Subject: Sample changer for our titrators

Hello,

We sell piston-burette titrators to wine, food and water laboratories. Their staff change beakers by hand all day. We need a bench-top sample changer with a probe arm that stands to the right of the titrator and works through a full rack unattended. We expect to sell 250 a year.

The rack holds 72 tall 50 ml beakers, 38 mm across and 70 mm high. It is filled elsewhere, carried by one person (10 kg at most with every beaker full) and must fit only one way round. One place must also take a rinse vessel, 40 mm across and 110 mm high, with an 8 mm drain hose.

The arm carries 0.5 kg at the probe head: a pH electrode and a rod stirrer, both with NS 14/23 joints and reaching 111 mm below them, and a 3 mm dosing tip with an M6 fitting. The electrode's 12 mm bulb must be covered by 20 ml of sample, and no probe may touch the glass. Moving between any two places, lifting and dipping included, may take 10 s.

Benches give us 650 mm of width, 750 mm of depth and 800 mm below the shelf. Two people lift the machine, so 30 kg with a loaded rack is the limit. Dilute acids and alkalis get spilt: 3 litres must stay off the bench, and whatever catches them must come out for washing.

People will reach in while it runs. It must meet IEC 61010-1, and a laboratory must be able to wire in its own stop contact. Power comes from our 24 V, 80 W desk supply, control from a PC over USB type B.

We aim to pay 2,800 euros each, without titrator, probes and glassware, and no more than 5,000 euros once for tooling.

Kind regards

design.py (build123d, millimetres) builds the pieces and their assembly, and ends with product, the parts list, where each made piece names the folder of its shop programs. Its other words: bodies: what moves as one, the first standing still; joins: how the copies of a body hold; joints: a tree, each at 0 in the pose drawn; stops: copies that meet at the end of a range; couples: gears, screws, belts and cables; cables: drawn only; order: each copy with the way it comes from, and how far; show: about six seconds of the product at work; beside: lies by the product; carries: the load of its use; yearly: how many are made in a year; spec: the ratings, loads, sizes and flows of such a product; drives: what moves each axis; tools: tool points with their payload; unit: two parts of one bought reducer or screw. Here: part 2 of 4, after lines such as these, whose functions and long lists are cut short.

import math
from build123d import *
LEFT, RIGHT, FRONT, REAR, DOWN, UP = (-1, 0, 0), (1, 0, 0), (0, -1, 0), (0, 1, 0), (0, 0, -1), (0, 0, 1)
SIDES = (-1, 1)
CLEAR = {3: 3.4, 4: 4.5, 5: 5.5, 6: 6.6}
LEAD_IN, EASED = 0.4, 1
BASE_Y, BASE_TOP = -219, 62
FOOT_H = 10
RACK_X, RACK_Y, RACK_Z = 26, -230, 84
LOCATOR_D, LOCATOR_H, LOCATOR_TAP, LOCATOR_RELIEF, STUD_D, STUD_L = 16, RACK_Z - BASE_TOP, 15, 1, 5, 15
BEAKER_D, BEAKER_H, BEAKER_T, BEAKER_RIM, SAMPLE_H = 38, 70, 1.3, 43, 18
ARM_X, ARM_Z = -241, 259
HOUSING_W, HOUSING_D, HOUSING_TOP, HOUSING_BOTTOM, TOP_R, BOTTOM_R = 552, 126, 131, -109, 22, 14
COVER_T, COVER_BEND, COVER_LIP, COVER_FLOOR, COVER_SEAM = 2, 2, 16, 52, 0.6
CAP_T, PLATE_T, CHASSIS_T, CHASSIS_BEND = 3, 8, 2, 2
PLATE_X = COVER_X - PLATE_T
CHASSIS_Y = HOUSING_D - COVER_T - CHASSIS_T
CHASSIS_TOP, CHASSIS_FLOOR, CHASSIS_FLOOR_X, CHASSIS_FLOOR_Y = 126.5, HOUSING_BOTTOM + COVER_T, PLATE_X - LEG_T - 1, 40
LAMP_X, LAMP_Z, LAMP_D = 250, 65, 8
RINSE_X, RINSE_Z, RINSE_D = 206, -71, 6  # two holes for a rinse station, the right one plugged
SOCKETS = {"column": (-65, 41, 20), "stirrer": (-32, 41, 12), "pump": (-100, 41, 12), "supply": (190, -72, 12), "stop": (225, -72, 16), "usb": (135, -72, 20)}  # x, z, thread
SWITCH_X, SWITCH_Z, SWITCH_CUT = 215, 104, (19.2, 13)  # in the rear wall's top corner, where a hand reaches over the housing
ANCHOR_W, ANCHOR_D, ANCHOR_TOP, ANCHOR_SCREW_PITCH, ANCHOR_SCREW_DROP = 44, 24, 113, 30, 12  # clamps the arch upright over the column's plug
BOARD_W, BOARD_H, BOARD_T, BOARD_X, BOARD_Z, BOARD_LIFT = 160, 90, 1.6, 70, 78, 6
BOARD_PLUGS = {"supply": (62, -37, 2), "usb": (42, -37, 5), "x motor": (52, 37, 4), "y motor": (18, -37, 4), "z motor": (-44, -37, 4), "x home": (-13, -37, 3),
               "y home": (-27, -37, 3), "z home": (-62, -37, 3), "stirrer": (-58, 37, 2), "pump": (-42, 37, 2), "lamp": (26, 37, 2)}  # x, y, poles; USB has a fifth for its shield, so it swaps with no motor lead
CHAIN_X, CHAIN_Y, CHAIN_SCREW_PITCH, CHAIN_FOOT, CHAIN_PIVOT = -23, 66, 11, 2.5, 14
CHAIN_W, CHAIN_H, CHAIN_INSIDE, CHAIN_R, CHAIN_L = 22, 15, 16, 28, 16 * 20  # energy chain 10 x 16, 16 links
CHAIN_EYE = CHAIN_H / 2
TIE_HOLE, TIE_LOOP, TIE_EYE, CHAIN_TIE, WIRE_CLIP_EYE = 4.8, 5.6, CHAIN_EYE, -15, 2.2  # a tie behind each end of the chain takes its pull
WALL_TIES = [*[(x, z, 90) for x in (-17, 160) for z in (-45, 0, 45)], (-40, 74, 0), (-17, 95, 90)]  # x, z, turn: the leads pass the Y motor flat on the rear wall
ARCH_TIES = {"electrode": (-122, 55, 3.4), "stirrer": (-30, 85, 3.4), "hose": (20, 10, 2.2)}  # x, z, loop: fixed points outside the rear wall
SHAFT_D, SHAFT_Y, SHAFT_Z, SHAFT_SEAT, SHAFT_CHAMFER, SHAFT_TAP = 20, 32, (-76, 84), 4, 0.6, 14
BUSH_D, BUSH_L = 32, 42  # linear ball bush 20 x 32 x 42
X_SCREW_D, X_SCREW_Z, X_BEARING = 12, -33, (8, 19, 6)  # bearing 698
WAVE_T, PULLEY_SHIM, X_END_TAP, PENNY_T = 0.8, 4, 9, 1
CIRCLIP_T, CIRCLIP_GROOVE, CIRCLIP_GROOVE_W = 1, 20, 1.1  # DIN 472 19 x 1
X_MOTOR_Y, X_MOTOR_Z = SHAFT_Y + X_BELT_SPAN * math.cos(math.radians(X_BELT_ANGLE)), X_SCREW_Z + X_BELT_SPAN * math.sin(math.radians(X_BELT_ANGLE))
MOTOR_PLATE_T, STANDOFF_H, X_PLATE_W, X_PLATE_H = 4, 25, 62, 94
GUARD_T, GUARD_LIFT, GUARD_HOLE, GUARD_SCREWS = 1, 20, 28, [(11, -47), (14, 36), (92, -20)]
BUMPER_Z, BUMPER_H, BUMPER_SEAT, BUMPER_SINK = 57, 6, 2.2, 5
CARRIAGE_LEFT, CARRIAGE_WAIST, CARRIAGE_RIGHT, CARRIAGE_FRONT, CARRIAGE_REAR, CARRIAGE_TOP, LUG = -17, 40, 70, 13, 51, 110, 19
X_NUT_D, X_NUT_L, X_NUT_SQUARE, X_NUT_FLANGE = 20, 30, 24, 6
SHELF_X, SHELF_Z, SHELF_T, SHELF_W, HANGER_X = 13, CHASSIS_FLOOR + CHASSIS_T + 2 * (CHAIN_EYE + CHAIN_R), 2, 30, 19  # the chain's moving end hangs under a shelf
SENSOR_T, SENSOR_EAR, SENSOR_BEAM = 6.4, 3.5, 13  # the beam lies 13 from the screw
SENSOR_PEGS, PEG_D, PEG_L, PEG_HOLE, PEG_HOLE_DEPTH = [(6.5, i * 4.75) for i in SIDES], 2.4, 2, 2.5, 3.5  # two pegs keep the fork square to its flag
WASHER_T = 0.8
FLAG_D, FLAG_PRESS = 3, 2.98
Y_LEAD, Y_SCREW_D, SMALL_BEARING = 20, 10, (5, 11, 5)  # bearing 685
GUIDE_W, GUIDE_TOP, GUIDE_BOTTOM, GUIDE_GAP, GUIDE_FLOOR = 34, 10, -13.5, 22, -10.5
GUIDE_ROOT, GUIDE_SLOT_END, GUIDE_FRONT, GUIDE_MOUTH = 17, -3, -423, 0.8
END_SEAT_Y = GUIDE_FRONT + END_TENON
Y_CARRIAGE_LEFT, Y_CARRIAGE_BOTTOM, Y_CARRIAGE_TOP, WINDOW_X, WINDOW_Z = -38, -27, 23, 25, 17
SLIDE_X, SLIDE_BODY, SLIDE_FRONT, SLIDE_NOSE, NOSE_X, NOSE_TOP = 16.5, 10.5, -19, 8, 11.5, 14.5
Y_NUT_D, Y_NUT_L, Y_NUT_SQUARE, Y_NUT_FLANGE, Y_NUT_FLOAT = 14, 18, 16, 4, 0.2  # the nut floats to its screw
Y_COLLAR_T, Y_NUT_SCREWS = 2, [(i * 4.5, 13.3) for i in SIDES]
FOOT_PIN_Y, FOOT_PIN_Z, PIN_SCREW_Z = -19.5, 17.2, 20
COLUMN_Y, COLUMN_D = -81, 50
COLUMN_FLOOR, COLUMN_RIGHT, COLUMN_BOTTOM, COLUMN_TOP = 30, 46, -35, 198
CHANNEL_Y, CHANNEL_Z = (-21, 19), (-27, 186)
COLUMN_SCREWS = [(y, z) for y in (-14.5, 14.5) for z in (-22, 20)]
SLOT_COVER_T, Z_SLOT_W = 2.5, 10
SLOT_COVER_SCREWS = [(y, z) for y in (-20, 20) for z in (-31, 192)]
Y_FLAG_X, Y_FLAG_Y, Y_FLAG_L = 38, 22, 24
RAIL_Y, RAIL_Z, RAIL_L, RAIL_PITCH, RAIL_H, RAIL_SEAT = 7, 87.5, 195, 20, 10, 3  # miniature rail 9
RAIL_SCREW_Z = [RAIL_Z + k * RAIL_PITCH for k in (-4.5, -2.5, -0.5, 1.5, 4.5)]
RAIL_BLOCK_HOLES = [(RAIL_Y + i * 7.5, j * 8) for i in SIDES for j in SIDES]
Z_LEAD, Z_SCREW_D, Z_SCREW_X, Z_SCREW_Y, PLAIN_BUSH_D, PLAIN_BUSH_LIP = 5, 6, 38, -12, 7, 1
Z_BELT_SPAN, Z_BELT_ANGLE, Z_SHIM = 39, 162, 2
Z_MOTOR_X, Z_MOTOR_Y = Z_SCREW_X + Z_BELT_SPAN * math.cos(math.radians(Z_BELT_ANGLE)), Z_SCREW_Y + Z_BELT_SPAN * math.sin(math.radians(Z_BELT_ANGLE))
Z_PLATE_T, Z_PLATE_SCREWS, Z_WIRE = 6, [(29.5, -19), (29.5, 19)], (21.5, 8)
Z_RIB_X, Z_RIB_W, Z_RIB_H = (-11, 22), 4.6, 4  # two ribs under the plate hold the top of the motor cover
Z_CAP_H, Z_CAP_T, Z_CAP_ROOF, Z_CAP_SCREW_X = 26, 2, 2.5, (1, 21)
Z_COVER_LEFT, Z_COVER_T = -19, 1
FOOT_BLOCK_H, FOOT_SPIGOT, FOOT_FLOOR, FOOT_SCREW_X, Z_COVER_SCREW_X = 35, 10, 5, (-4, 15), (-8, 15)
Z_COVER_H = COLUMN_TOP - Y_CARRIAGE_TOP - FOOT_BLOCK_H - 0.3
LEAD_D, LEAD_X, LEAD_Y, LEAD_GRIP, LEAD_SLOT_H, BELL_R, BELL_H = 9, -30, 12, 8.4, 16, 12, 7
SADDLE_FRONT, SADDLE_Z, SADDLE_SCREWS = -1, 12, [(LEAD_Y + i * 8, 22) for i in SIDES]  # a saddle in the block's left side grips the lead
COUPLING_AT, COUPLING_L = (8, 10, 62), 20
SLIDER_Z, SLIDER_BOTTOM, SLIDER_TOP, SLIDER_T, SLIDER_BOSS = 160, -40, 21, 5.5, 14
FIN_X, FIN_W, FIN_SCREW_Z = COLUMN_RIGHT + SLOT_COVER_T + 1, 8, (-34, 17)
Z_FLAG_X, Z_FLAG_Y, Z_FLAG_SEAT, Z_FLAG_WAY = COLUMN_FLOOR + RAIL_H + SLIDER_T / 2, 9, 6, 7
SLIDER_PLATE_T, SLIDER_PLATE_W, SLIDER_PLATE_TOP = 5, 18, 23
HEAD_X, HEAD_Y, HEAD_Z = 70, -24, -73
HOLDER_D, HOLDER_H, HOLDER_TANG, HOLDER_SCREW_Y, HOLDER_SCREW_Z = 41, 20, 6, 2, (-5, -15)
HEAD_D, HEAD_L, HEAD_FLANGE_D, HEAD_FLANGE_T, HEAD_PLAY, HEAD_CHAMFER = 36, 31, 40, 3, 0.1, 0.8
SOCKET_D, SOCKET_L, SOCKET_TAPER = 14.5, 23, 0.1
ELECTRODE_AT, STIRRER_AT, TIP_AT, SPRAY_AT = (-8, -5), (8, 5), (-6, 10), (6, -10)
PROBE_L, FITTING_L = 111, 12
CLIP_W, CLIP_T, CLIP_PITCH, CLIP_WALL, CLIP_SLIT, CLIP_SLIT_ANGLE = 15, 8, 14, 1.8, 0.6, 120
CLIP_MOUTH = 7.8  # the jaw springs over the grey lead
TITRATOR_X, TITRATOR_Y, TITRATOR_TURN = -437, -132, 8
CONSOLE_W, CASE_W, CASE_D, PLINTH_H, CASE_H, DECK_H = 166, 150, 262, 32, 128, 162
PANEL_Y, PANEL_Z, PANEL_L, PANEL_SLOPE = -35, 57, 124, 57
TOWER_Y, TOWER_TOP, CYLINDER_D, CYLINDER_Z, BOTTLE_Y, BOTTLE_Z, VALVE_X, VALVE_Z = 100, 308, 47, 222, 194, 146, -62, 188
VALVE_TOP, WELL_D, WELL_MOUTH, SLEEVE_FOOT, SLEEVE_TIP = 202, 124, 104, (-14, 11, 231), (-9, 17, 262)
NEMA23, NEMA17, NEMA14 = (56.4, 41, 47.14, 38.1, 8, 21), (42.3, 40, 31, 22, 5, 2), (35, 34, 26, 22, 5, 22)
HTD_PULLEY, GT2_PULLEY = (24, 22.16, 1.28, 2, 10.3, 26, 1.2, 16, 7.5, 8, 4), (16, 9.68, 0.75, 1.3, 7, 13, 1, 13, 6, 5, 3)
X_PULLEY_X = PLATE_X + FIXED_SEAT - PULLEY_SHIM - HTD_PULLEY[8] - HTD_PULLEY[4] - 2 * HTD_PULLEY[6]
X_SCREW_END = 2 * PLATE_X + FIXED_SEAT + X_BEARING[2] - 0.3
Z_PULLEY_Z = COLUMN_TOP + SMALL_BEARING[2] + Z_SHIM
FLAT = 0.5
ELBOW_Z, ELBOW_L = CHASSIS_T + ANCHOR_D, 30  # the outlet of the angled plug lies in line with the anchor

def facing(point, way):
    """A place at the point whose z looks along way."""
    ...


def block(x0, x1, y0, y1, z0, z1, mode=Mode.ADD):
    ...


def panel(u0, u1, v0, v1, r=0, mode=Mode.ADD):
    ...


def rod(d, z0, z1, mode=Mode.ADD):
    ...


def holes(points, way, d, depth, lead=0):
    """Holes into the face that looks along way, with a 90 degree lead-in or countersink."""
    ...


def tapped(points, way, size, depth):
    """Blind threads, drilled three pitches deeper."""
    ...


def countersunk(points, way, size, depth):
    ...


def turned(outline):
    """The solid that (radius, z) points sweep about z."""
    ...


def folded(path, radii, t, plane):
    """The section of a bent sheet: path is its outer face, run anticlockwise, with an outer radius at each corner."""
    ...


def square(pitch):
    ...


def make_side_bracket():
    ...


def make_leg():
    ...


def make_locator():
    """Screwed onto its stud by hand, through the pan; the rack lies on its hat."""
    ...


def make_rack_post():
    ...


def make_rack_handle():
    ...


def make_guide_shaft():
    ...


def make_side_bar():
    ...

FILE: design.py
def make_y_nut_collar():
    with BuildPart() as collar:
        with BuildSketch():
            panel(-SLIDE_BODY, SLIDE_BODY, GUIDE_FLOOR + 1, GUIDE_TOP - 0.5, 1)
            panel(-Y_NUT_SQUARE / 2, Y_NUT_SQUARE / 2, 0, WINDOW_Z - 0.2, 2)
            Circle(Y_SCREW_D / 2 + 0.75, mode=Mode.SUBTRACT)
        extrude(amount=Y_COLLAR_T)
        holes([(x, y, 0) for x, y in Y_NUT_SCREWS], DOWN, CLEAR[3], Y_COLLAR_T)
    return collar.part


# ---- Z axis

def make_column():
    y = COLUMN_D / 2
    with BuildPart() as column:
        block(WINDOW_X, COLUMN_RIGHT, -y, y, COLUMN_BOTTOM, COLUMN_TOP)
        with BuildSketch(Plane.YZ.offset(COLUMN_FLOOR)):
            panel(*CHANNEL_Y, *CHANNEL_Z, 3.2)
        extrude(amount=COLUMN_RIGHT - COLUMN_FLOOR, mode=Mode.SUBTRACT)
        countersunk([(COLUMN_FLOOR, v, z) for v, z in COLUMN_SCREWS], RIGHT, 3, COLUMN_FLOOR - WINDOW_X)
        holes([(COLUMN_FLOOR, RAIL_Y, z) for z in RAIL_SCREW_Z], RIGHT, 3, COLUMN_FLOOR - WINDOW_X)
        tapped([(COLUMN_RIGHT, v, z) for v, z in SLOT_COVER_SCREWS], RIGHT, 3, 7)
        holes([(Y_FLAG_X, y, 0)], REAR, FLAG_D + 0.1, y - CHANNEL_Y[1])
        holes([(COLUMN_RIGHT, Y_FLAG_Y, 0)], RIGHT, 3, COLUMN_RIGHT - Y_FLAG_X)
        holes([(Z_SCREW_X, Z_SCREW_Y, COLUMN_TOP)], UP, 8, COLUMN_TOP - CHANNEL_Z[1])
        block(Z_FLAG_X - Z_FLAG_WAY / 2, COLUMN_RIGHT, Z_FLAG_Y - Z_FLAG_WAY / 2, Z_FLAG_Y + Z_FLAG_WAY / 2, CHANNEL_Z[1], COLUMN_TOP, Mode.SUBTRACT)
        holes([(Z_SCREW_X, Z_SCREW_Y, COLUMN_BOTTOM)], DOWN, PLAIN_BUSH_D, CHANNEL_Z[0] - COLUMN_BOTTOM)
        tapped([(u, v, COLUMN_TOP) for u, v in Z_PLATE_SCREWS], UP, 3, 7.5)
    return column.part


def make_slot_cover():
    with BuildPart() as cover:
        with BuildSketch(Plane.YZ):
            panel(-COLUMN_D / 2, COLUMN_D / 2, COLUMN_BOTTOM, COLUMN_TOP)
            panel(-Z_SLOT_W / 2, Z_SLOT_W / 2, CHANNEL_Z[0] - 1, CHANNEL_Z[1] + 1, 1.5, Mode.SUBTRACT)
        extrude(amount=SLOT_COVER_T)
        countersunk([(SLOT_COVER_T, y, z) for y, z in SLOT_COVER_SCREWS], RIGHT, 3, SLOT_COVER_T)
        holes([(SLOT_COVER_T, Y_FLAG_Y, 0)], RIGHT, 2.2, SLOT_COVER_T)  # for the key of the flag's set screw
    return cover.part


def make_slider():
    seat = COLUMN_FLOOR + RAIL_H
    top, front, rear = seat + SLIDER_T, CHANNEL_Y[0] + 1, CHANNEL_Y[1] - 0.5
    with BuildPart() as slider:
        with BuildSketch(Plane.YZ.offset(seat)) as outline:
            panel(-5, rear, SLIDER_BOTTOM, SLIDER_TOP)
            panel(front, -5, SLIDER_BOTTOM, SLIDER_BOTTOM + SLIDER_BOSS)
            fillet(outline.vertices().group_by(Axis.X)[-1], 3.5)
            with Locations((-5, SLIDER_BOTTOM + SLIDER_BOSS + 5.2)):  # relief for the cutter beside the nut
                Circle(5.2, mode=Mode.SUBTRACT)
        extrude(amount=SLIDER_T)
        block(COLUMN_FLOOR + 1, seat, front, -5, SLIDER_BOTTOM, SLIDER_BOTTOM + SLIDER_BOSS)
        chamfer(slider.edges().filter_by(Axis.X).group_by(Axis.Y)[0].sort_by(Axis.Z)[0], 2)
        block(top, FIN_X, -FIN_W / 2, FIN_W / 2, SLIDER_BOTTOM, 2 * FIN_SCREW_Z[0] - SLIDER_BOTTOM)
        block(top, FIN_X, -FIN_W / 2, FIN_W / 2, 2 * FIN_SCREW_Z[1] - SLIDER_TOP, SLIDER_TOP)
        holes([(FIN_X, 0, z) for z in FIN_SCREW_Z], RIGHT, 3, FIN_X - seat)
        countersunk([(top, y, z) for y, z in RAIL_BLOCK_HOLES], RIGHT, 3, SLIDER_T)
        holes([(Z_SCREW_X, Z_SCREW_Y, SLIDER_BOTTOM + SLIDER_BOSS)], UP, 10, SLIDER_BOSS)  # M10 x 1 for the nut
        holes([(Z_FLAG_X, Z_FLAG_Y, SLIDER_TOP)], UP, FLAG_PRESS, Z_FLAG_SEAT)
        holes([(Z_FLAG_X, Z_FLAG_Y, SLIDER_TOP)], UP, 2.8, Z_FLAG_SEAT + 1)
    return slider.part


def make_z_motor_plate():
    gap = Z_CAP_T + 0.2
    with BuildPart() as plate:
        with BuildSketch():
            panel(Z_COVER_LEFT + gap, COLUMN_RIGHT + SLOT_COVER_T - gap, gap - COLUMN_D / 2, COLUMN_D / 2 - Z_CAP_T, 5.2)
            with Locations((Z_MOTOR_X, Z_MOTOR_Y)):  # slots for tightening the belt
                SlotCenterToCenter(1.5, NEMA14[3] + 0.2, mode=Mode.SUBTRACT)
                with Locations(*square(NEMA14[2])):
                    SlotCenterToCenter(1.5, CLEAR[3], mode=Mode.SUBTRACT)
            with Locations((Z_FLAG_X + 5, Z_FLAG_Y)):  # an open notch for the flag
                SlotCenterToCenter(10, Z_FLAG_WAY, mode=Mode.SUBTRACT)
        extrude(amount=Z_PLATE_T)
        with BuildSketch():
            with Locations(*[(sum(Z_RIB_X) / 2, i * (COLUMN_D / 2 - Z_COVER_T - 0.3 - Z_RIB_W / 2)) for i in SIDES]):
                SlotOverall(Z_RIB_X[1] - Z_RIB_X[0], Z_RIB_W)
        extrude(amount=-Z_RIB_H)
        holes([(Z_SCREW_X, Z_SCREW_Y, 0)], DOWN, SMALL_BEARING[1], SMALL_BEARING[2], LEAD_IN)
        holes([(Z_SCREW_X, Z_SCREW_Y, 0)], DOWN, 9, Z_PLATE_T)
        holes([(x, y, 0) for x, y in Z_PLATE_SCREWS], DOWN, CLEAR[3], Z_PLATE_T)
        holes([(*Z_WIRE, 0)], DOWN, 4.2, Z_PLATE_T)
        holes([(Z_FLAG_X - SENSOR_BEAM, Z_FLAG_Y, 0)], DOWN, 3, Z_PLATE_T)
        holes([(Z_FLAG_X - SENSOR_BEAM + u, Z_FLAG_Y + v, 0) for u, v in SENSOR_PEGS], DOWN, PEG_HOLE, Z_PLATE_T)
        tapped([(x, COLUMN_D / 2 - Z_CAP_T, Z_PLATE_T / 2) for x in Z_CAP_SCREW_X], REAR, 3, 7.5)
    return plate.part


def make_z_cap():
    right, y = COLUMN_RIGHT + SLOT_COVER_T, COLUMN_D / 2
    with BuildPart() as cap:
        with BuildSketch():
            panel(Z_COVER_LEFT, right, -y, y, 2)
        extrude(amount=Z_CAP_H)
        chamfer(cap.edges().group_by(Axis.Z)[-1], EASED)
        with BuildSketch():
            panel(Z_COVER_LEFT + Z_CAP_T, right - Z_CAP_T, Z_CAP_T - y, y - Z_CAP_T, 5.2)
        extrude(amount=Z_CAP_H - Z_CAP_ROOF, mode=Mode.SUBTRACT)
        holes([(x, y, Z_PLATE_T / 2) for x in Z_CAP_SCREW_X], REAR, 3.2, Z_CAP_T)
    return cap.part


def make_z_motor_cover():
    y, right = COLUMN_D / 2, WINDOW_X - 0.2
    with BuildPart() as cover:
        extrude(folded([(right, y), (Z_COVER_LEFT, y), (Z_COVER_LEFT, -y), (right, -y)], (2 * Z_COVER_T,) * 2, Z_COVER_T, Plane.XY), Z_COVER_H)
        holes([(x, y, FOOT_SPIGOT / 2) for x in Z_COVER_SCREW_X], REAR, CLEAR[3], Z_COVER_T)
    return cover.part


def lead_way():
    """The bore that grips the column's lead, with the bell mouth that it bends over."""
    r, throat = LEAD_GRIP / 2, FOOT_BLOCK_H - BELL_H
    lip = (r + BELL_R - math.sqrt(BELL_R ** 2 - BELL_H ** 2), FOOT_BLOCK_H)
    with BuildPart() as way:
        with BuildSketch(Plane.XZ):
            with BuildLine():
                Polyline((r, throat), (r, SADDLE_Z), (0, SADDLE_Z), (0, FOOT_BLOCK_H), lip)
                TangentArc((r, throat), lip, tangent=(0, 1))
            make_face()
        revolve(axis=Axis.Z)
    return Pos(LEAD_X, LEAD_Y, 0) * way.part


def make_lead_saddle():
    with BuildPart() as saddle:
        with BuildSketch(Plane.YZ.offset(Y_CARRIAGE_LEFT)) as outline:
            panel(SADDLE_FRONT + 0.2, COLUMN_D / 2, SADDLE_Z + 0.2, FOOT_BLOCK_H)
            fillet(outline.vertices().sort_by_distance((SADDLE_FRONT, SADDLE_Z, 0))[0], 3.2)
        extrude(amount=LEAD_X - Y_CARRIAGE_LEFT)
        add(lead_way(), mode=Mode.SUBTRACT)
        countersunk([(Y_CARRIAGE_LEFT, y, z) for y, z in SADDLE_SCREWS], LEFT, 3, LEAD_X - Y_CARRIAGE_LEFT)
    return saddle.part


def make_lead_anchor():
    """The arch's foot on the rear wall. It has the foot block's bore and bell mouth, and takes the same saddle."""
    with BuildPart() as anchor:
        with BuildSketch(Plane.YZ.offset(LEAD_X)):
            panel(LEAD_Y - ANCHOR_W / 2, LEAD_Y + ANCHOR_W / 2, SADDLE_Z, FOOT_BLOCK_H, 3)
        extrude(amount=ANCHOR_D)
        add(lead_way(), mode=Mode.SUBTRACT)
        tapped([(LEAD_X, y, z) for y, z in SADDLE_SCREWS], LEFT, 3, 9.5)
        tapped([(LEAD_X + ANCHOR_D, LEAD_Y + i * ANCHOR_SCREW_PITCH / 2, FOOT_BLOCK_H - ANCHOR_SCREW_DROP) for i in SIDES], RIGHT, 4, 12)
    return anchor.part


def make_foot_block():
    y, inside, top = COLUMN_D / 2, COLUMN_D / 2 - Z_COVER_T, FOOT_BLOCK_H + FOOT_SPIGOT
    with BuildPart() as foot:
        block(Y_CARRIAGE_LEFT, WINDOW_X - 0.5, -y, y, 0, FOOT_BLOCK_H)
        with BuildSketch(Plane.XY.offset(FOOT_BLOCK_H)):
            panel(Z_COVER_LEFT + Z_COVER_T + 0.3, WINDOW_X - 1, 0.3 - inside, inside, 2)
        extrude(amount=FOOT_SPIGOT)
        with BuildSketch(Plane.XY.offset(FOOT_FLOOR)):  # room for the wires
            panel(-11, 20, -17, 17, 5.5)
        extrude(amount=top, mode=Mode.SUBTRACT)
        with BuildSketch():
            with Locations((LEAD_X + 11, LEAD_Y)):
                SlotCenterToCenter(22, 11)
        extrude(amount=LEAD_SLOT_H, mode=Mode.SUBTRACT)
        with BuildSketch(Plane.YZ.offset(Y_CARRIAGE_LEFT)):  # the seat of the saddle
            panel(SADDLE_FRONT, y + 10, SADDLE_Z, top, 3.2)
        extrude(amount=LEAD_X - Y_CARRIAGE_LEFT, mode=Mode.SUBTRACT)
        add(lead_way(), mode=Mode.SUBTRACT)
        tapped([(LEAD_X, v, z) for v, z in SADDLE_SCREWS], LEFT, 3, 9.5)
        holes([(x, 0, FOOT_FLOOR) for x in FOOT_SCREW_X], UP, CLEAR[3], FOOT_FLOOR)
        holes([(0, FOOT_PIN_Y, 0)], DOWN, FLAG_D + 0.1, FOOT_FLOOR - 0.3, LEAD_IN)
        holes([(x, inside, FOOT_BLOCK_H + FOOT_SPIGOT / 2) for x in Z_COVER_SCREW_X], REAR, 3, 12)
    return foot.part


# ---- Head

def make_slider_plate():
    with BuildPart() as plate:
        with BuildSketch(Plane.YZ):
            panel(-SLIDER_PLATE_W / 2, SLIDER_PLATE_W / 2, HEAD_Z - HOLDER_H, SLIDER_PLATE_TOP, 2)
        extrude(amount=SLIDER_PLATE_T)
        countersunk([(SLIDER_PLATE_T, 0, z) for z in FIN_SCREW_Z], RIGHT, 3, SLIDER_PLATE_T)
        countersunk([(0, HOLDER_SCREW_Y, HEAD_Z + z) for z in HOLDER_SCREW_Z], LEFT, 3, SLIDER_PLATE_T)
    return plate.part


def make_head_holder():
    left, rear = FIN_X + SLIDER_PLATE_T - HEAD_X, SLIDER_PLATE_W / 2 - HEAD_Y
    with BuildPart() as holder:
        with BuildSketch() as outline:
            Circle(HOLDER_D / 2)
            panel(left, HOLDER_TANG, 0, rear)
            fillet(outline.vertices().filter_by(lambda v: 5 < v.Y < rear - 1), 3.2)
        extrude(amount=-HOLDER_H)
        holes([(0, 0, 0)], UP, HEAD_D, HOLDER_H, LEAD_IN)
        tapped([(left, HOLDER_SCREW_Y - HEAD_Y, z) for z in HOLDER_SCREW_Z], LEFT, 3, 9)
        holes([(0, rear, -HOLDER_H / 2)], REAR, 4, rear - HEAD_D / 2 + 1)  # for the thumb screw
    return holder.part


def make_titration_head():
    top, throat = HEAD_FLANGE_T, SOCKET_D - SOCKET_TAPER * SOCKET_L
    with BuildPart() as head:
        rod(HEAD_D - HEAD_PLAY, -HEAD_L, 0)
        chamfer(head.edges().group_by(Axis.Z)[0], HEAD_CHAMFER)
        rod(HEAD_FLANGE_D, 0, top)
        with Locations(*[(x, y, top) for x, y in (ELECTRODE_AT, STIRRER_AT)]):
            Cone(throat / 2, SOCKET_D / 2, SOCKET_L, align=(Align.CENTER, Align.CENTER, Align.MAX), mode=Mode.SUBTRACT)
        holes([(x, y, top) for x, y in (ELECTRODE_AT, STIRRER_AT)], UP, throat, top + HEAD_L)
        tapped([(x, y, top) for x, y in (TIP_AT, SPRAY_AT)], UP, 6, FITTING_L + 2)  # M6 tube fittings: dosing tip and optional spray nozzle
        holes([(x, y, top) for x, y in (TIP_AT, SPRAY_AT)], UP, 3.2, top + HEAD_L)
    return head.part


def make_lead_clip():
    """A jaw that grips the grey lead, and a sprung eye for the thin leads and the hose."""
    r = CLIP_W / 2
    with BuildPart() as clip:
        with BuildSketch(Plane.XZ):
            panel(CLIP_PITCH + r - CLIP_WALL, CLIP_PITCH + r, -CLIP_T / 2, CLIP_T / 2, 0.8)
        revolve(axis=Axis((CLIP_PITCH, 0, 0), UP))
        with BuildSketch():
            Circle(r)
            panel(0, r, -3.6, 3.6)
            Circle(LEAD_D / 2 - 0.2, mode=Mode.SUBTRACT)
            panel(-r, 0, -CLIP_MOUTH / 2, CLIP_MOUTH / 2, mode=Mode.SUBTRACT)
        extrude(amount=CLIP_T / 2, both=True)
        with BuildSketch():  # the slit is narrower than the thinnest lead, and flared on the outside only
            with Locations(Pos(CLIP_PITCH, 0) * Rot(0, 0, CLIP_SLIT_ANGLE)):
                half = [(r - 2 * CLIP_WALL, CLIP_SLIT / 2), (r - CLIP_WALL / 2, CLIP_SLIT / 2), (r, (CLIP_SLIT + CLIP_WALL) / 2)]
                Polygon(*[(x, -y) for x, y in half], *half[::-1], align=None)
        extrude(amount=CLIP_T / 2, both=True, mode=Mode.SUBTRACT)
    return clip.part


# ---- Bought: fasteners and bearings

def shank(size, length):
    r, tip = size / 2, 0.1 * size
    return [(r, tip - length), (r - tip, -length), (0, -length)]


def with_socket(outline, top, across, deep):
    with BuildPart() as screw:
        add(turned(outline))
        with BuildSketch(Plane.XY.offset(top)):
            RegularPolygon(across / 2, 6, major_radius=False)
        extrude(amount=-deep, mode=Mode.SUBTRACT)
    return screw.part


def make_cap_screw(size, length):  # ISO 4762
    r = {3: 5.5, 4: 7, 5: 8.5, 6: 10}[size] / 2
    return with_socket([(0, size), (r - 0.1 * size, size), (r, 0.9 * size), (r, 0), (size / 2, 0), *shank(size, length)], size, {3: 2.5, 4: 3, 5: 4, 6: 5}[size], 0.55 * size)


def make_button_screw(size, length):  # ISO 7380
    r, k = 0.95 * size, 0.55 * size
    return with_socket([(0, k), (0.45 * r, k), (0.75 * r, 0.7 * k), (0.93 * r, 0.38 * k), (r, 0.15 * k), (r, 0), (size / 2, 0), *shank(size, length)], k, {3: 2, 4: 2.5, 6: 4}[size], 0.65 * k)


def make_sunk_screw(size, length):  # ISO 10642
    return with_socket([(0, 0), (1.12 * size, 0), (size / 2, -0.62 * size), *shank(size, length)], 0, {3: 2, 4: 2.5, 6: 4}[size], 0.44 * size)


def make_set_screw(size, length):  # ISO 4026
    return with_socket([(0, 0), (size / 2, 0), *shank(size, length)], 0, size / 2, 1.5)


def make_dowel(length, d=FLAG_D):  # ISO 2338
    with BuildPart() as dowel:
        rod(d, 0, length)
        chamfer(dowel.edges().filter_by(GeomType.CIRCLE), 0.1 * d)
    return dowel.part


def make_circlip():  # DIN 472
    r = CIRCLIP_GROOVE / 2
    with BuildPart() as circlip:
        with BuildSketch():
            Circle(r)
            with Locations((0, -0.4)):
                Circle(r - 1.8, mode=Mode.SUBTRACT)
            with Locations((-4.5, -6.7), (4.5, -6.7)):  # lugs for the pliers
                Circle(2)
                Circle(0.9, mode=Mode.SUBTRACT)
            Circle(r, mode=Mode.INTERSECT)
            panel(-2.6, 2.6, -r, 0, mode=Mode.SUBTRACT)
        extrude(amount=CIRCLIP_T)
    return circlip.part


def make_ring(bore, outside, height):
    with BuildPart() as ring:
        rod(outside, 0, height)
        rod(bore, 0, height, Mode.SUBTRACT)
    return ring.part


def make_inner_ring(bore, outside, width):
    return make_ring(bore, bore + 0.32 * (outside - bore), width)


def make_outer_ring(bore, outside, width):
    with BuildPart() as ring:
        add(make_ring(bore + 0.32 * (outside - bore) + 0.1, outside, width))
        for z, way in ((0, DOWN), (width, UP)):  # the shields lie inside the ring's faces
            holes([(0, 0, z)], way, outside - 0.25 * (outside - bore), 0.3)
    return ring.part


def make_ball_bush():
    with BuildPart() as bush:
        add(make_ring(SHAFT_D + 0.04, BUSH_D, BUSH_L))
        chamfer(bush.edges().filter_by(GeomType.CIRCLE).group_by(SortBy.RADIUS)[-1], 0.5)
        for z, way in ((0, DOWN), (BUSH_L, UP)):
            holes([(0, 0, z)], way, BUSH_D - 5, 0.8)
        with Locations((0, 0, 5.75), (0, 0, BUSH_L - 7.35)):
            add(make_ring(BUSH_D - 1.5, BUSH_D + 1, 1.6), mode=Mode.SUBTRACT)
    return bush.part


def make_plain_bush():
    r = PLAIN_BUSH_D / 2 + 0.02
    return turned([(2.53, PLAIN_BUSH_LIP), (5.5, PLAIN_BUSH_LIP), (5.5, 0), (r, 0), (r, -3.5), (r - 0.3, -4), (2.53, -4)])


def make_wire_bush():
    return turned([(1.5, 0.8), (3, 0.8), (3, 0), (2.12, 0), (2.12, 0.4 - Z_PLATE_T), (1.9, -Z_PLATE_T), (1.3, -Z_PLATE_T), (1.3, 0.4)])


def make_rubber_foot(d, tip, height, hole, sink, seat):
    return turned([(hole / 2, 0), (d / 2, 0), (tip / 2, 0.6 - height), (tip / 2 - 0.6, -height), (sink / 2, -height), (sink / 2, -seat), (hole / 2, -seat)])


def make_hex_nut(bore, across, height):
    with BuildPart() as nut:
        with BuildSketch():
            RegularPolygon(across / 2, 6, major_radius=False)
            Circle(bore / 2, mode=Mode.SUBTRACT)
        extrude(amount=height)
    return nut.part


def make_standoff(height):
    with BuildPart() as standoff:
        add(make_hex_nut(4, 7, height))
        rod(4, -6, height - 10)
    return standoff.part


def make_stud():  # its head lies flush in the sheet
    with BuildPart() as stud:
        rod(STUD_D, 0, STUD_L)
        chamfer(stud.edges().group_by(Axis.Z)[-1], 0.6)
    return stud.part


def make_thumb_screw():
    with BuildPart() as screw:
        add(turned([(0, 9.5), (8, 9.5), (8, 6), (4, 6), (4, 0), (2, 0), *shank(4, 16)]))
        with PolarLocations(8.2, 24):
            rod(1.2, 6, 9.5, Mode.SUBTRACT)
    return screw.part


def make_hole_plug():
    r = RINSE_D / 2 - 0.05
    return turned([(0, 0.9), (3.8, 0.9), (4.25, 0), (r, 0), (r, -COVER_T - 0.05), (r + 0.35, -COVER_T - 0.4), (r - 0.4, -5), (r - 0.9, -5), (r - 0.9, 0), (0, 0)])

# ---- Bought: drives

def make_stepper(side, length, pitch, pilot, shaft, reach):
    """Flange on z = 0, body below, lead socket at -y."""
    large = side > 50
    with BuildPart() as motor:
        for z0, z1, corner in ((-5 if large else -8, 0, 3), (9 - length, -5, 6), (-length, 9 - length, 3)):
            with BuildSketch(Plane.XY.offset(z0)) as section:
                Rectangle(side, side)
                chamfer(section.vertices(), corner)
                if large and z1:
                    with Locations(*square(pitch + 4)):
                        RectangleRounded(14, 14, 4.8, mode=Mode.SUBTRACT)
            extrude(amount=z1 - z0)
        rod(pilot, 0, 1.6 if large else 2)
        block(-7, 7, -side / 2 - 3, -side / 2, 1 - length, 8 - length)
        rod(shaft + 0.1, 3 - length, 2, Mode.SUBTRACT)
        rod(0.6 * side + 0.4, 8.8 - length, -7.8, Mode.SUBTRACT)
        holes([(x, y, 0) for x, y in square(pitch)], UP, 5.1 if large else 3, 5 if large else 4.5)
    return motor.part


def make_rotor(side, length, pitch, pilot, shaft, reach):
    with BuildPart() as rotor:
        rod(shaft, 3.2 - length, reach)
        rod(0.6 * side, 9 - length, -8)
        if reach > 15:
            block(shaft / 2 - FLAT, shaft, -shaft, shaft, 4, reach, Mode.SUBTRACT)
    return rotor.part


def steep_thread(d, lead, turns, starts=5):
    """A rolled multi-start thread from z = 0 up, right-handed."""
    with BuildSketch() as section:
        Circle(d / 2)
        with PolarLocations(d / 2 + 0.7, starts):
            Circle(1.7, mode=Mode.SUBTRACT)
    turn = Solid.extrude_linear_with_rotation(section.face(), (0, 0, 0), (0, 0, lead), 360)
    flanks = [Pos(0, 0, k * lead) * face for k in range(turns) for face in turn.faces() if face.geom_type != GeomType.PLANE]
    return Solid(Shell([section.face(), *flanks, Pos(0, 0, turns * lead) * section.face()])).fix()


def make_x_screw():
    """Along z, from the left bearing's inner face. The right journal is a slip fit, and ends just inside its bearing."""
    shoulder = PLATE_X + X_PULLEY_X
    with BuildPart() as screw:
        rod(X_SCREW_D, 0, shoulder)  # no thread is drawn
        rod(X_BEARING[0], -X_BEARING[2], 0)
        rod(X_BEARING[0] - 0.01, shoulder, X_SCREW_END)
        chamfer(screw.edges().group_by(Axis.Z)[0] + screw.edges().group_by(Axis.Z)[-1], LEAD_IN)
        block(X_BEARING[0] / 2 - FLAT, 6, -4, 4, shoulder + 0.5, shoulder + 7, Mode.SUBTRACT)
        tapped([(0, 0, X_SCREW_END)], UP, 4, X_END_TAP)
    return screw.part


def make_x_nut():
    with BuildPart() as nut:
        with BuildSketch():
            RectangleRounded(X_NUT_SQUARE - 0.1, X_NUT_SQUARE - 0.1, 5.6)
        extrude(amount=-X_NUT_FLANGE)
        rod(X_NUT_D, -X_NUT_L, 0)
        rod(X_SCREW_D + 0.1, -X_NUT_L, 0, Mode.SUBTRACT)
    return nut.part


def make_y_screw():
    """The Y motor's rotor, whose shaft is the lead screw."""
    shoulder, turns = CARRIAGE_REAR + MOTOR_PLATE_T - END_SEAT_Y, 21
    start = shoulder - 0.5 - turns * Y_LEAD
    with BuildPart() as screw:
        add(make_rotor(*NEMA17))
        rod(5, 0, 3)
        rod(7.6, 3, start)
        rod(6.8, shoulder - 0.5, shoulder)
        rod(SMALL_BEARING[0] - 0.02, shoulder, shoulder + SMALL_BEARING[2])  # a slip fit: the wave washer holds the ring to the shoulder
        chamfer(screw.edges().group_by(Axis.Z)[-1], LEAD_IN)
        with Locations((0, 0, start)):
            add(steep_thread(Y_SCREW_D, Y_LEAD, turns))
    return screw.part


def make_y_nut():
    with BuildPart() as nut:
        with BuildSketch():
            RectangleRounded(Y_NUT_SQUARE, Y_NUT_SQUARE, 3)
        extrude(amount=-Y_NUT_FLANGE)
        rod(Y_NUT_D, -Y_NUT_L, 0)
        chamfer(nut.edges().group_by(Axis.Z)[0], EASED)
        rod(Y_SCREW_D + 0.1, -Y_NUT_L, 0, Mode.SUBTRACT)
    return nut.part


def make_z_screw():
    with BuildPart() as screw:
        rod(Z_SCREW_D, CHANNEL_Z[0] + PLAIN_BUSH_LIP + 1, COLUMN_TOP)  # its shoulder traps the plain bush; no thread is drawn
        rod(SMALL_BEARING[0], COLUMN_TOP, Z_PULLEY_Z + 14)
        rod(4.7, COLUMN_BOTTOM + 2, 0)  # the bush only steadies this end, so the nut can't bind against it
        chamfer(screw.edges().group_by(Axis.Z)[0] + screw.edges().group_by(Axis.Z)[-1], LEAD_IN)
        block(SMALL_BEARING[0] / 2 - FLAT, 3, -3, 3, Z_PULLEY_Z + 0.5, Z_PULLEY_Z + 6, Mode.SUBTRACT)
    return screw.part


def make_z_nut():
    with BuildPart() as nut:
        rod(11, 0, 12)
        rod(10, -9, 0)
        rod(Z_SCREW_D + 0.1, -9, 12, Mode.SUBTRACT)
        for side in SIDES:
            block(side * 5, side * 6, -6, 6, 6, 12, Mode.SUBTRACT)
    return nut.part


def make_pulley(teeth, over, depth, width, face, flange, flange_t, hub, hub_l, bore, screw):
    with BuildPart() as pulley:
        with BuildSketch(Plane.XY.offset(hub_l + flange_t)):
            Circle(over / 2)
            with PolarLocations(over / 2, teeth):
                SlotOverall(2 * depth, 0.95 * width, mode=Mode.SUBTRACT)
        extrude(amount=face)
        rod(hub, 0, hub_l)
        rod(flange, hub_l, hub_l + flange_t)
        rod(flange, hub_l + flange_t + face, hub_l + 2 * flange_t + face)
        rod(bore, 0, hub_l + 2 * flange_t + face, Mode.SUBTRACT)
        holes([(hub / 2, 0, hub_l / 2)], RIGHT, screw, hub / 2)
    return pulley.part


def make_belt(pitch, teeth, span, width, back, land, tooth):
    """Round two equal pulleys, one at the origin and one at x = span."""
    r = teeth * pitch / (2 * math.pi)
    half = span + math.pi * r

    def point(s, h):
        turn, s = divmod(s, half)
        angle = max(s - span, 0) / r
        x, y = min(s, span) + (r + h) * math.sin(angle), (r + h) * math.cos(angle)
        return (span - x, -y) if turn % 2 else (x, y)

    profile = [(-u, -land - h) for u, h in tooth[::-1]] + [(u, -land - h) for u, h in tooth]
    with BuildPart() as belt:
        with BuildSketch():
            with Locations((span / 2, 0)):
                SlotCenterToCenter(span, 2 * (r + back))
            Polygon(*[point((k + 0.5) * pitch + u, h) for k in range(round(2 * half / pitch)) for u, h in profile][::-1], align=None, mode=Mode.SUBTRACT)
        extrude(amount=width / 2, both=True)
    return belt.part


def rail_section(play):
    w, n, h = 4.5 + play, 3.7 + play, 6.5
    half = [(w, -play), (w, 2.9), (n, 3.8), (n, 4.4), (w, 5.2), (w, h + play)]
    with BuildSketch(Plane.XZ) as section:
        Polygon(*half, *[(-x, z) for x, z in half[::-1]], align=None)
    return section.sketch


def make_rail():
    with BuildPart() as rail:
        extrude(rail_section(0), RAIL_L / 2, both=True)
        points = [(0, (k - 4.5) * RAIL_PITCH, 6.5) for k in range(10)]
        holes(points, UP, 3.5, 6.5)
        holes(points, UP, 6, 6.5 - RAIL_SEAT)
    return rail.part


def make_rail_block():
    with BuildPart() as carriage:
        block(-10, 10, -15, 15, 2, RAIL_H)
        block(-9.7, 9.7, -20, 20, 2, RAIL_H - 0.4)
        extrude(rail_section(0.03), 20, both=True, mode=Mode.SUBTRACT)
        holes([(y - RAIL_Y, z, RAIL_H) for y, z in RAIL_BLOCK_HOLES], UP, 3, 3)
    return carriage.part


# ---- Bought: electrics

def make_home_sensor():
    """A light fork that opens toward +x, with its screw at the origin."""
    with BuildPart() as sensor:
        with BuildSketch():
            panel(-5, 7, -5, 5, 1)
        extrude(amount=SENSOR_EAR)
        block(5, SENSOR_BEAM + 3, -7, 7, 0, SENSOR_T)
        with Locations(*SENSOR_PEGS):
            rod(PEG_D, -PEG_L, 0)
        chamfer(sensor.edges().group_by(Axis.Z)[0], 0.3)
        block(SENSOR_BEAM - 5, SENSOR_BEAM + 3, -2.5, 2.5, 0, SENSOR_T, Mode.SUBTRACT)
        rod(3.2, 0, SENSOR_EAR, Mode.SUBTRACT)
    return sensor.part


def make_socket(thread):
    """Flange behind the panel at z = 0, threaded neck through it, keyed mouth."""
    r = thread / 2
    with BuildPart() as socket:
        add(turned([(0, -9), (r - 2, -9), (r - 2, -2), (r + 2, -2), (r + 2, 0), (r, 0), (r, 11), (r - 1.3, 11), (r - 1.3, 1), (0, 1)]))
        block(-0.7, 0.7, r - 2.3, r - 1, 1, 10)
    return socket.part


def plug_body(thread, length, tail):
    """Keyed insert, coupling nut and shell; tail is the outline from the shell's end to the axis."""
    r = thread / 2
    with BuildPart() as plug:
        add(turned([(0, 1), (r - 1.4, 1), (r - 1.4, 11), (r, 11), (r, 5), (r + 1.6, 5), (r + 1.6, 15), (r + 0.4, 16), (r + 0.4, length), *tail]))
        block(-0.8, 0.8, r - 2.4, r - 1, 1, 10.5, Mode.SUBTRACT)
    return plug.part


def make_plug(thread, cable):
    return plug_body(thread, 28, [(cable / 2 + 1.5, 34), (cable / 2 + 1.5, 38), (cable / 2, 38), (cable / 2, 34), (0, 34)])


def make_bridging_plug(thread):
    return plug_body(thread, 24, [(thread / 2 - 1.6, 26), (0, 26)])


def make_angled_plug(thread, cable):
    """Its outlet looks along -y."""
    with BuildPart() as plug:
        add(plug_body(thread, ELBOW_Z + 9, [(thread / 2 - 1.6, ELBOW_Z + 11), (0, ELBOW_Z + 11)]))
        with Locations(facing((0, 0, ELBOW_Z), FRONT)):
            rod(cable + 7, 0, ELBOW_L - 6)
            rod(cable + 3, 0, ELBOW_L)
            rod(cable, ELBOW_L - 4, ELBOW_L, Mode.SUBTRACT)
    return plug.part


def make_supply_socket():
    return turned([(0, 10), (1.2, 10), (1.2, 1), (3.15, 1), (3.15, 11), (6, 11), (6, 0), (8, 0), (8, -2), (4, -2), (4, -9), (0, -9)])


def make_usb_socket():
    with BuildPart() as socket:
        add(turned([(0, -12), (8, -12), (8, -2), (12, -2), (12, 0), (10, 0), (10, 7), (0, 7)]))
        with BuildSketch(Plane.XY.offset(7)) as mouth:  # USB type B
            Rectangle(8.5, 7.8)
            chamfer(mouth.vertices().group_by(Axis.Y)[-1], 1.4)
            Rectangle(5.6, 3.2, mode=Mode.SUBTRACT)
        extrude(amount=-9, mode=Mode.SUBTRACT)
    return socket.part


def make_rocker_switch():
    length, width = SWITCH_CUT
    with BuildPart() as switch:
        block(-10.5, 10.5, -7.5, 7.5, 0, 2)
        block(0.1 - length / 2, length / 2 - 0.1, 0.1 - width / 2, width / 2 - 0.1, -12.5, 0)
        with BuildSketch(Plane.XZ):
            Polygon((-8, 2), (8, 2), (8, 5), (0, 2.8), (-8, 2.6), align=None)
            Polygon((-9.5, -CHASSIS_T), (-10.1, -CHASSIS_T - 0.4), (-9.5, -8), (9.5, -8), (10.1, -CHASSIS_T - 0.4), (9.5, -CHASSIS_T), align=None)
        extrude(amount=5, both=True)
        for x in (0, 7):
            block(x - 0.4, x + 0.4, -2.4, 2.4, -20, -12.5)
    return switch.part


def make_lamp():
    return turned([(0, 3), (2, 2.6), (3, 1.6), (4.6, 1.6), (5.2, 0), (LAMP_D / 2, 0), (LAMP_D / 2, -6), (0, -6)])


def make_chain_end():
    """The leads run along x between its cheeks, and the first link snaps over its pins."""
    y, cheek = CHAIN_W / 2, (CHAIN_W + CHAIN_INSIDE) / 4
    with BuildPart() as end:
        with BuildSketch(Plane.XZ):
            panel(4, CHAIN_PIVOT, 0, CHAIN_H)
            with Locations((CHAIN_PIVOT, CHAIN_EYE)):
                Circle(CHAIN_EYE)
        extrude(amount=cheek, both=True)
        with Locations(facing((CHAIN_PIVOT, 0, CHAIN_EYE), REAR)):
            rod(5, -y, y)
        block(4, CHAIN_PIVOT + CHAIN_EYE, -CHAIN_INSIDE / 2, CHAIN_INSIDE / 2, 0, CHAIN_H, Mode.SUBTRACT)
        block(-6, 6, -y, y, 0, CHAIN_FOOT)
        block(4, 6, -cheek, cheek, CHAIN_H - CHAIN_FOOT, CHAIN_H)
        holes([(0, i * CHAIN_SCREW_PITCH / 2, 0) for i in SIDES], DOWN, CLEAR[3], CHAIN_FOOT)
    return end.part


def make_cable_tie(loop=TIE_LOOP):
    """Drawn tight round a bundle that runs along x, with its arrowhead through the sheet below z = 0."""
    half = [(0.6, 0), (0.6, -4.4), (1.3, -3), (1.3, -1), (2, -1), (2, -CHASSIS_T), (2.8, -CHASSIS_T), (2.8, -2.3), (0.7, -6)]
    with BuildPart() as tie:
        block(-3.5, 3.5, -3, 3, 0, TIE_EYE - loop / 2 - 0.5)
        with BuildSketch(Plane.YZ):
            with Locations((0, TIE_EYE)):
                Circle(loop / 2 + 1)
                Circle(loop / 2, mode=Mode.SUBTRACT)
            Polygon(*[(-x, z) for x, z in half], *half[::-1], align=None)
        extrude(amount=1.2, both=True)
    return tie.part


def make_wire_clip():
    """Stuck on at z = 0; the lead runs along x under its hook."""
    with BuildPart() as clip:
        block(-5, 5, -5, 5, 0, 1)
        with BuildSketch(Plane.YZ):
            panel(-2.2, 2.2, 0.5, 2 * WIRE_CLIP_EYE, 1)
            with Locations((0, WIRE_CLIP_EYE)):
                Circle(1.1, mode=Mode.SUBTRACT)
            panel(0, 3, 1, 1.7, mode=Mode.SUBTRACT)
        extrude(amount=2, both=True)
    return clip.part


def make_lead_coupling():
    """Plug and receptacle, latched together."""
    with BuildPart() as coupling:
        block(-3.5, 3.5, -5, 5, 0, COUPLING_L / 2)
        block(-2.8, 2.8, -4.3, 4.3, COUPLING_L / 2, COUPLING_L)
        block(2.8, 3.5, -1.5, 1.5, COUPLING_L / 2, COUPLING_L - 3)
    return coupling.part


def make_board_plug(poles):
    """A shrouded 2.5 mm header with its keyed plug in it."""
    # Header and plug are two parts, and only the header is soldered
    x = 1.25 * poles + 1.2
    with BuildPart() as plug:
        block(-x, x, -2.4, 3.4, 0, 7)
        block(0.8 - x, x - 0.8, -1.6, 2.5, 7, 10)
        block(-1, 1, -2.4, -1.6, 7, 9)
    return plug.part


# ---- Bought: probes and glass

def ground_cone():
    """NS 14/23, with the socket's mouth on z = 0; it runs on above the mouth, so that it wedges before its shoulder lands."""
    return [(SOCKET_D / 2 + SOCKET_TAPER * z / 2, z) for z in (2, -20)]


def make_electrode_cap():
    with BuildPart() as cap:
        with BuildSketch(Plane.XZ):
            with BuildLine():
                Polyline((9, 62), (9, 7), (7.6, 7), (7.6, 2.5), *ground_cone(), (0, -20), (0, 90), (2.5, 90))
                TangentArc((9, 62), (2.5, 90), tangent=(0, 1))
            make_face()
        revolve(axis=Axis.Z)
    return cap.part


def make_electrode_glass():
    with BuildPart() as glass:
        rod(10.5, 6 - PROBE_L, -20)
        with Locations((0, 0, 6 - PROBE_L)):
            Sphere(6)
    return glass.part


def make_stirrer_body():
    return turned([(2.05, -42), (3, -42), (6, -36), (6, -20), *ground_cone()[::-1], (7.6, 2.5), (7.8, 36), (9, 37), (9.5, 124), (8.5, 125), (0, 125), (0, 40), (2.05, 40)])


def make_stirrer_boot():
    return turned([(0, 125), (4.8, 125), (4.2, 148), (3.2, 150), (2.6, 170), (0, 170)])


def make_stirrer_rod():
    with BuildPart() as shaft:
        rod(4, 8 - PROBE_L, 39.8)
        rod(5.5, 22 - PROBE_L, -52)
    return shaft.part


def make_propeller():
    with BuildPart() as propeller:
        rod(6, 2, 22)
        with BuildSketch(Plane.XY.offset(2)):
            with PolarLocations(3.8, 3):
                RectangleRounded(4, 1.2, 0.5)
        extrude(amount=11)
        rod(3.96, 8, 22, Mode.SUBTRACT)
    return propeller.part


def make_dosing_tip():
    return turned([(0.5, 12), (4, 12), (4, 0), (3, 0), (3, -FITTING_L), (1.5, -FITTING_L), (1.5, 14 - PROBE_L), (0.9, 4 - PROBE_L), (0.5, 4 - PROBE_L)])


def make_beaker():
    r, t, rim = BEAKER_D / 2, BEAKER_T, BEAKER_RIM / 2
    with BuildPart() as beaker:
        with BuildSketch(Plane.XZ) as wall:
            Polygon((0, 0), (r, 0), (r, BEAKER_H - 5), (rim, BEAKER_H - 1), (rim - 1, BEAKER_H), (r - t, BEAKER_H - 4.6), (r - t, t), (0, t), align=None)
            fillet(wall.vertices().sort_by_distance((r - t, t, 0))[0], 2)
            fillet(wall.vertices().sort_by_distance((r, 0, 0))[0], 2 + t)
        revolve(axis=Axis.Z)
    return beaker.part


def make_sample():
    r = BEAKER_D / 2 - BEAKER_T - 0.1
    return turned([(0, 0), (r - 2, 0), (r, 2), (r, SAMPLE_H), (0, SAMPLE_H)])


# ---- Bought: the titrator with its exchange unit

PANEL = Plane((0, PANEL_Y, PANEL_Z)).rotated((PANEL_SLOPE, 0, 0))


def make_titrator_case():
    top = PANEL.from_local_coords((0, PANEL_L + 3, 0))
    with BuildPart() as case:
        with BuildSketch():
            panel(3 - CASE_W / 2, CASE_W / 2 - 3, 0, CASE_D - 3, 10)
        extrude(amount=PLINTH_H)
        fillet(case.edges().group_by(Axis.Z)[0], 5)
        with BuildSketch(Plane.XY.offset(PLINTH_H)):
            panel(-CASE_W / 2, CASE_W / 2, 20, CASE_D, 10)
        extrude(amount=CASE_H - PLINTH_H)
        with BuildPart() as console:
            with BuildSketch(Plane.YZ) as side:
                Polygon((PANEL_Y + 3, PLINTH_H), (20, PLINTH_H), (62, 70), (62, DECK_H), (top.Y, top.Z), (PANEL_Y - 4, PANEL_Z - 4 * math.tan(math.radians(PANEL_SLOPE))), align=None)
                fillet(side.vertices().filter_by(lambda v: v.Y < DECK_H - 2), 5)
            extrude(amount=CONSOLE_W / 2, both=True)
            chamfer(console.faces().filter_by(Axis.X).edges(), 1.2)
    return case.part


def make_titrator_panel():
    with BuildPart() as keypad:
        with BuildSketch(PANEL):
            panel(1.5 - CONSOLE_W / 2, CONSOLE_W / 2 - 1.5, 0, PANEL_L, 2)
            panel(-36, 36, 62, 115, mode=Mode.SUBTRACT)
        extrude(amount=1.2)
        with BuildSketch(PANEL.offset(1.2)):
            panel(-55, 55, 55, PANEL_L - 0.5, 1)
            panel(-53.5, 53.5, 56.5, PANEL_L, mode=Mode.SUBTRACT)
            with Locations((0, 30)):
                Circle(22)
                Circle(8, mode=Mode.SUBTRACT)
                Rectangle(46, 1, rotation=45, mode=Mode.SUBTRACT)
                Rectangle(46, 1, rotation=-45, mode=Mode.SUBTRACT)
                Circle(7)
            with Locations((-65, 38), (-41, 38), (41, 38), (65, 38), (41, 16), (65, 16)):
                RectangleRounded(21, 12, 2)
            with Locations((-53, 16)):
                RectangleRounded(45, 12, 2)
        extrude(amount=1.2)
    return keypad.part


def make_titrator_display():
    with BuildPart() as display:
        with BuildSketch(PANEL):
            panel(-36, 36, 62, 115)
        extrude(amount=0.9)
    return display.part


def make_exchange_unit():
    with BuildPart() as unit:
        with BuildSketch(Plane.YZ):
            Polygon((62, CASE_H), (CASE_D, CASE_H), (CASE_D, DECK_H + 14), (TOWER_Y + 15, DECK_H + 6), (TOWER_Y - 5, DECK_H - 2), (62, DECK_H - 2), align=None)
        extrude(amount=CASE_W / 2, both=True)
        fillet(unit.edges().filter_by(Axis.Z).group_by(Axis.Y)[-1], 10)
        for z, w, d in ((DECK_H - 4, 64, 56), (TOWER_TOP, 57, 52)):
            with BuildSketch(Plane.XY.offset(z)):
                with Locations((0, TOWER_Y)):
                    RectangleRounded(w, d, 14)
        loft()
        holes([(0, BOTTLE_Y, DECK_H + 20)], UP, WELL_D, DECK_H + 20 - BOTTLE_Z)
        block(-WELL_MOUTH / 2, WELL_MOUTH / 2, TOWER_Y + 29, BOTTLE_Y, DECK_H - 2, DECK_H + 20, Mode.SUBTRACT)  # the well is open behind the tower
        holes([(0, TOWER_Y, TOWER_TOP)], UP, CYLINDER_D, TOWER_TOP - CYLINDER_Z)
        with BuildSketch(Plane.XZ.offset(-TOWER_Y)):  # the window that shows the cylinder
            with Locations((0, TOWER_TOP - 18)):
                Ellipse(CYLINDER_D / 2 - 0.3, 53)
        extrude(amount=40, mode=Mode.SUBTRACT)
        with BuildSketch(Plane.XY.offset(DECK_H - 2)):  # the valve
            with Locations((VALVE_X, TOWER_Y - 6)):
                RectangleRounded(28, 30, 6)
        extrude(amount=VALVE_TOP - DECK_H + 2)
        fillet(unit.edges().filter_by_position(Axis.Z, VALVE_TOP - 0.01, VALVE_TOP + 0.01).filter_by(lambda e: e.bounding_box().size.Z < 0.01), 2)
        holes([(VALVE_X - 7, TOWER_Y - 21, DECK_H + 5)], FRONT, 3, 4)
        with Locations(facing((0, TOWER_Y - 12, VALVE_Z), LEFT)):  # the valve's fittings
            rod(7, 0, 104)
            rod(11.5, 0, 43)
            rod(10, 77, 92)
    return unit.part


def make_burette_cylinder():
    r = CYLINDER_D / 2
    return turned([(0, 0), (r, 0), (r, TOWER_TOP - CYLINDER_Z - 2), (r - 3, TOWER_TOP - CYLINDER_Z + 1), (4, TOWER_TOP - CYLINDER_Z + 4), (0, TOWER_TOP - CYLINDER_Z + 4)])


def make_burette_nipple():
    return turned([(0, 0), (3, 0), (3, 4), (5.5, 5), (5.5, 24), (4, 26), (0, 26)])


def make_bottle_holder():
    with BuildPart() as holder:
        add(make_ring(101, WELL_D, 38))
        block(-WELL_D, WELL_D, -WELL_D, 0, DECK_H - 4 - BOTTLE_Z, 38, Mode.SUBTRACT)
    return holder.part


def make_bottle():  # 1 litre, GL 45
    with BuildPart() as bottle:
        with BuildSketch(Plane.XZ) as wall:
            Polygon((0, 0), (50.5, 0), (50.5, 150), (24, 178), (24, 186), (30, 190), (22, 197), (22, 225), (16, 225), (16, 180), (47, 147), (47, 4), (0, 4), align=None)
            for corner, r in (((47, 147), 30), ((50.5, 150), 34), ((50.5, 0), 6), ((24, 178), 10), ((30, 190), 2)):
                fillet(wall.vertices().sort_by_distance((*corner, 0))[0], r)
        revolve(axis=Axis.Z)
    return bottle.part


def make_bottle_cap():
    with BuildPart() as cap:
        add(turned([(22, 198), (28, 198), (26.5, 229), (24.5, 231), (0, 231), (0, 225), (22, 225)]))
        with BuildSketch(Plane.XY.offset(201)):  # ribs for the fingers
            with PolarLocations(27.5, 36):
                Circle(0.8)
        extrude(amount=26)
        add(turned([(0, 231), (8.5, 231), (9.5, 326), (8, 326), (8, 318), (0, 318)]))  # the drying tube
    return cap.part


def make_hose_sleeve():
    """The kink guard of the suction hose, on the bottle's cap."""
    (x0, y0, z0), (x1, y1, z1) = SLEEVE_FOOT, SLEEVE_TIP
    with BuildPart() as sleeve:
        for height, lean, r in ((0, 0, 6.5), (0.55, 0.3, 5.5), (1, 1, 3)):
            with BuildSketch(Plane.XY.offset(z0 + height * (z1 - z0))):
                with Locations((x0 + lean * (x1 - x0), y0 + lean * (y1 - y0))):
                    Circle(r)
        loft()
    return sleeve.part


# ---- Where things stand

BASE, RACK, HOUSING, ARM = Pos(0, BASE_Y, BASE_TOP), Pos(RACK_X, RACK_Y, RACK_Z), Pos(0, 0, ARM_Z), Pos(ARM_X, 0, ARM_Z)
COLUMN = ARM * Pos(0, COLUMN_Y, 0)
FOOT_BLOCK, Z_PLATE, SLIDER = COLUMN * Pos(0, 0, Y_CARRIAGE_TOP), COLUMN * Pos(0, 0, COLUMN_TOP), COLUMN * Pos(0, 0, SLIDER_Z)
HEAD = SLIDER * Pos(HEAD_X, HEAD_Y, HEAD_Z)
ELECTRODE, STIRRER, TIP = (HEAD * Pos(*at, HEAD_FLANGE_T) for at in (ELECTRODE_AT, STIRRER_AT, TIP_AT))
X_SCREW = HOUSING * facing((0, SHAFT_Y, X_SCREW_Z), RIGHT)
X_MOTOR_FACE = PLATE_X - STANDOFF_H - MOTOR_PLATE_T
X_MOTOR = HOUSING * facing((X_MOTOR_FACE, X_MOTOR_Y, X_MOTOR_Z), RIGHT)
X_CLOCK, Z_CLOCK = Rot(0, 0, 180 / HTD_PULLEY[0]), Rot(0, 0, Z_BELT_ANGLE + 180 / GT2_PULLEY[0])  # a groove under each tooth of the belt
X_PULLEYS = [X_SCREW * Pos(0, 0, X_PULLEY_X) * X_CLOCK, X_MOTOR * Pos(0, 0, X_PULLEY_X - X_MOTOR_FACE) * X_CLOCK]
Y_MOTOR, Y_NUT = ARM * facing((0, CARRIAGE_REAR + MOTOR_PLATE_T, 0), FRONT), COLUMN * facing((0, SLIDE_FRONT, 0), FRONT)
Z_SCREW, Z_MOTOR = COLUMN * Pos(Z_SCREW_X, Z_SCREW_Y, 0), Z_PLATE * Pos(Z_MOTOR_X, Z_MOTOR_Y, 0)
Z_PULLEYS = [Z_SCREW * Pos(0, 0, Z_PULLEY_Z) * Z_CLOCK, Z_MOTOR * Pos(0, 0, Z_PULLEY_Z - COLUMN_TOP) * Rot(0, 0, Z_BELT_ANGLE)]
SENSORS = [ARM * Pos(0, SHAFT_Y, CARRIAGE_TOP) * Rot(0, 0, 180), ARM * facing((Y_FLAG_X - SENSOR_BEAM, GUIDE_ROOT, 0), FRONT), Z_PLATE * Pos(Z_FLAG_X - SENSOR_BEAM, Z_FLAG_Y, Z_PLATE_T)]
CHAIN_ENDS = [HOUSING * Pos(CHAIN_X, CHAIN_Y, CHASSIS_FLOOR + CHASSIS_T), ARM * facing((HANGER_X, CHAIN_Y, SHELF_Z), DOWN)]
TIES = [*[HOUSING * facing((x, CHASSIS_Y, z), FRONT) * Rot(0, 0, turn) for x, z, turn in WALL_TIES], *[at * Pos(CHAIN_TIE, 0, 0) for at in CHAIN_ENDS]]
WIRE_CLIPS = [frame * facing(at, way) * Rot(0, 0, turn) for frame, at, way, turn in (  # three for the lamp's lead, two for the X sensor's
    (HOUSING, (LAMP_X, COVER_T, 94), REAR, -90), (HOUSING, (LAMP_X, 36, HOUSING_TOP - COVER_T), DOWN, -90), (HOUSING, (170, 92, HOUSING_TOP - COVER_T), DOWN, 180),
    (ARM, (8, CARRIAGE_REAR, 84), REAR, 90), (ARM, (35, CARRIAGE_REAR, 44), REAR, 90))]
COUPLING = FOOT_BLOCK * Pos(COUPLING_AT)
BOARD = HOUSING * facing((BOARD_X, CHASSIS_Y - BOARD_LIFT, BOARD_Z), FRONT)
SOCKET = {name: HOUSING * facing((x, CHASSIS_Y, z), REAR) for name, (x, z, _) in SOCKETS.items()}
ANCHOR = HOUSING * Pos(SOCKETS["column"][0], CHASSIS_Y + ELBOW_Z, ANCHOR_TOP - FOOT_BLOCK_H) * Rot(0, 0, -90) * Pos(-LEAD_X, -LEAD_Y, 0)
ARCH_TIE = {name: HOUSING * facing((x, CHASSIS_Y + CHASSIS_T, z), REAR) * Rot(0, 0, 90) for name, (x, z, _) in ARCH_TIES.items()}
GUARD = HOUSING * Pos(PLATE_X - GUARD_LIFT, 0, 0)
PLUG = {name: BOARD * Pos(x, y, BOARD_T) for name, (x, y, _) in BOARD_PLUGS.items()}
SWITCH, LAMP = HOUSING * facing((SWITCH_X, CHASSIS_Y + CHASSIS_T, SWITCH_Z), REAR), HOUSING * facing((LAMP_X, 0, LAMP_Z), FRONT)
TITRATOR = Pos(TITRATOR_X, TITRATOR_Y, 0) * Rot(0, 0, TITRATOR_TURN)
NIPPLE = TITRATOR * Pos(0, TOWER_Y, TOWER_TOP + 4)
CLIPS = [Location(Plane(at, x_dir=across, z_dir=along)) for at, across, along in (
    ((-252, -35, 592), (5, 0, -2), (2, 2, 5)), ((-123, 70, 651), (1, 0, 1), (2, 2, -2)), ((-69, 140, 532), (9, 0, 1), (1, 2, -9)))]


def seats(frame, points, way):
    return [frame * facing(p, way) for p in points]


def across(frame, x, points):
    """Seats on both sides, looking outward: left ones first."""
    return [frame * facing((i * x, y, z), (i, 0, 0)) for i in SIDES for y, z in points]


if __name__ == "__main__":
    cap = {(d, l): make_cap_screw(d, l) for d, l in ((3, 8), (3, 10), (3, 12), (4, 10), (4, 12), (4, 30), (4, 50), (6, 20))}
    sunk = {(d, l): make_sunk_screw(d, l) for d, l in ((3, 8), (3, 10), (3, 12), (3, 16), (3, 20), (4, 10), (4, 12), (6, 16))}
    button = {(d, l): make_button_screw(d, l) for d, l in ((3, 8), (3, 10), (4, 8), (4, 12), (6, 16))}
    bracket, leg, locator, post, handle, shaft = make_side_bracket(), make_leg(), make_locator(), make_rack_post(), make_rack_handle(), make_guide_shaft()
    bar, clip, beaker, sample, bush = make_side_bar(), make_lead_clip(), make_beaker(), make_sample(), make_ball_bush()
    foot, bumper = make_rubber_foot(20, 17, FOOT_H, 4.3, 9, 2.8), make_rubber_foot(12, 10, BUMPER_H, 3.3, 6.8, BUMPER_SEAT)
    base_nut, board_nut, washer, keeper, lock_nut = make_ring(4, 7.1, 8), make_ring(3, 4.2, 8), make_ring(4.3, 9, WASHER_T), make_ring(3.2, 9, WASHER_T), make_hex_nut(3, 5.5, 4)
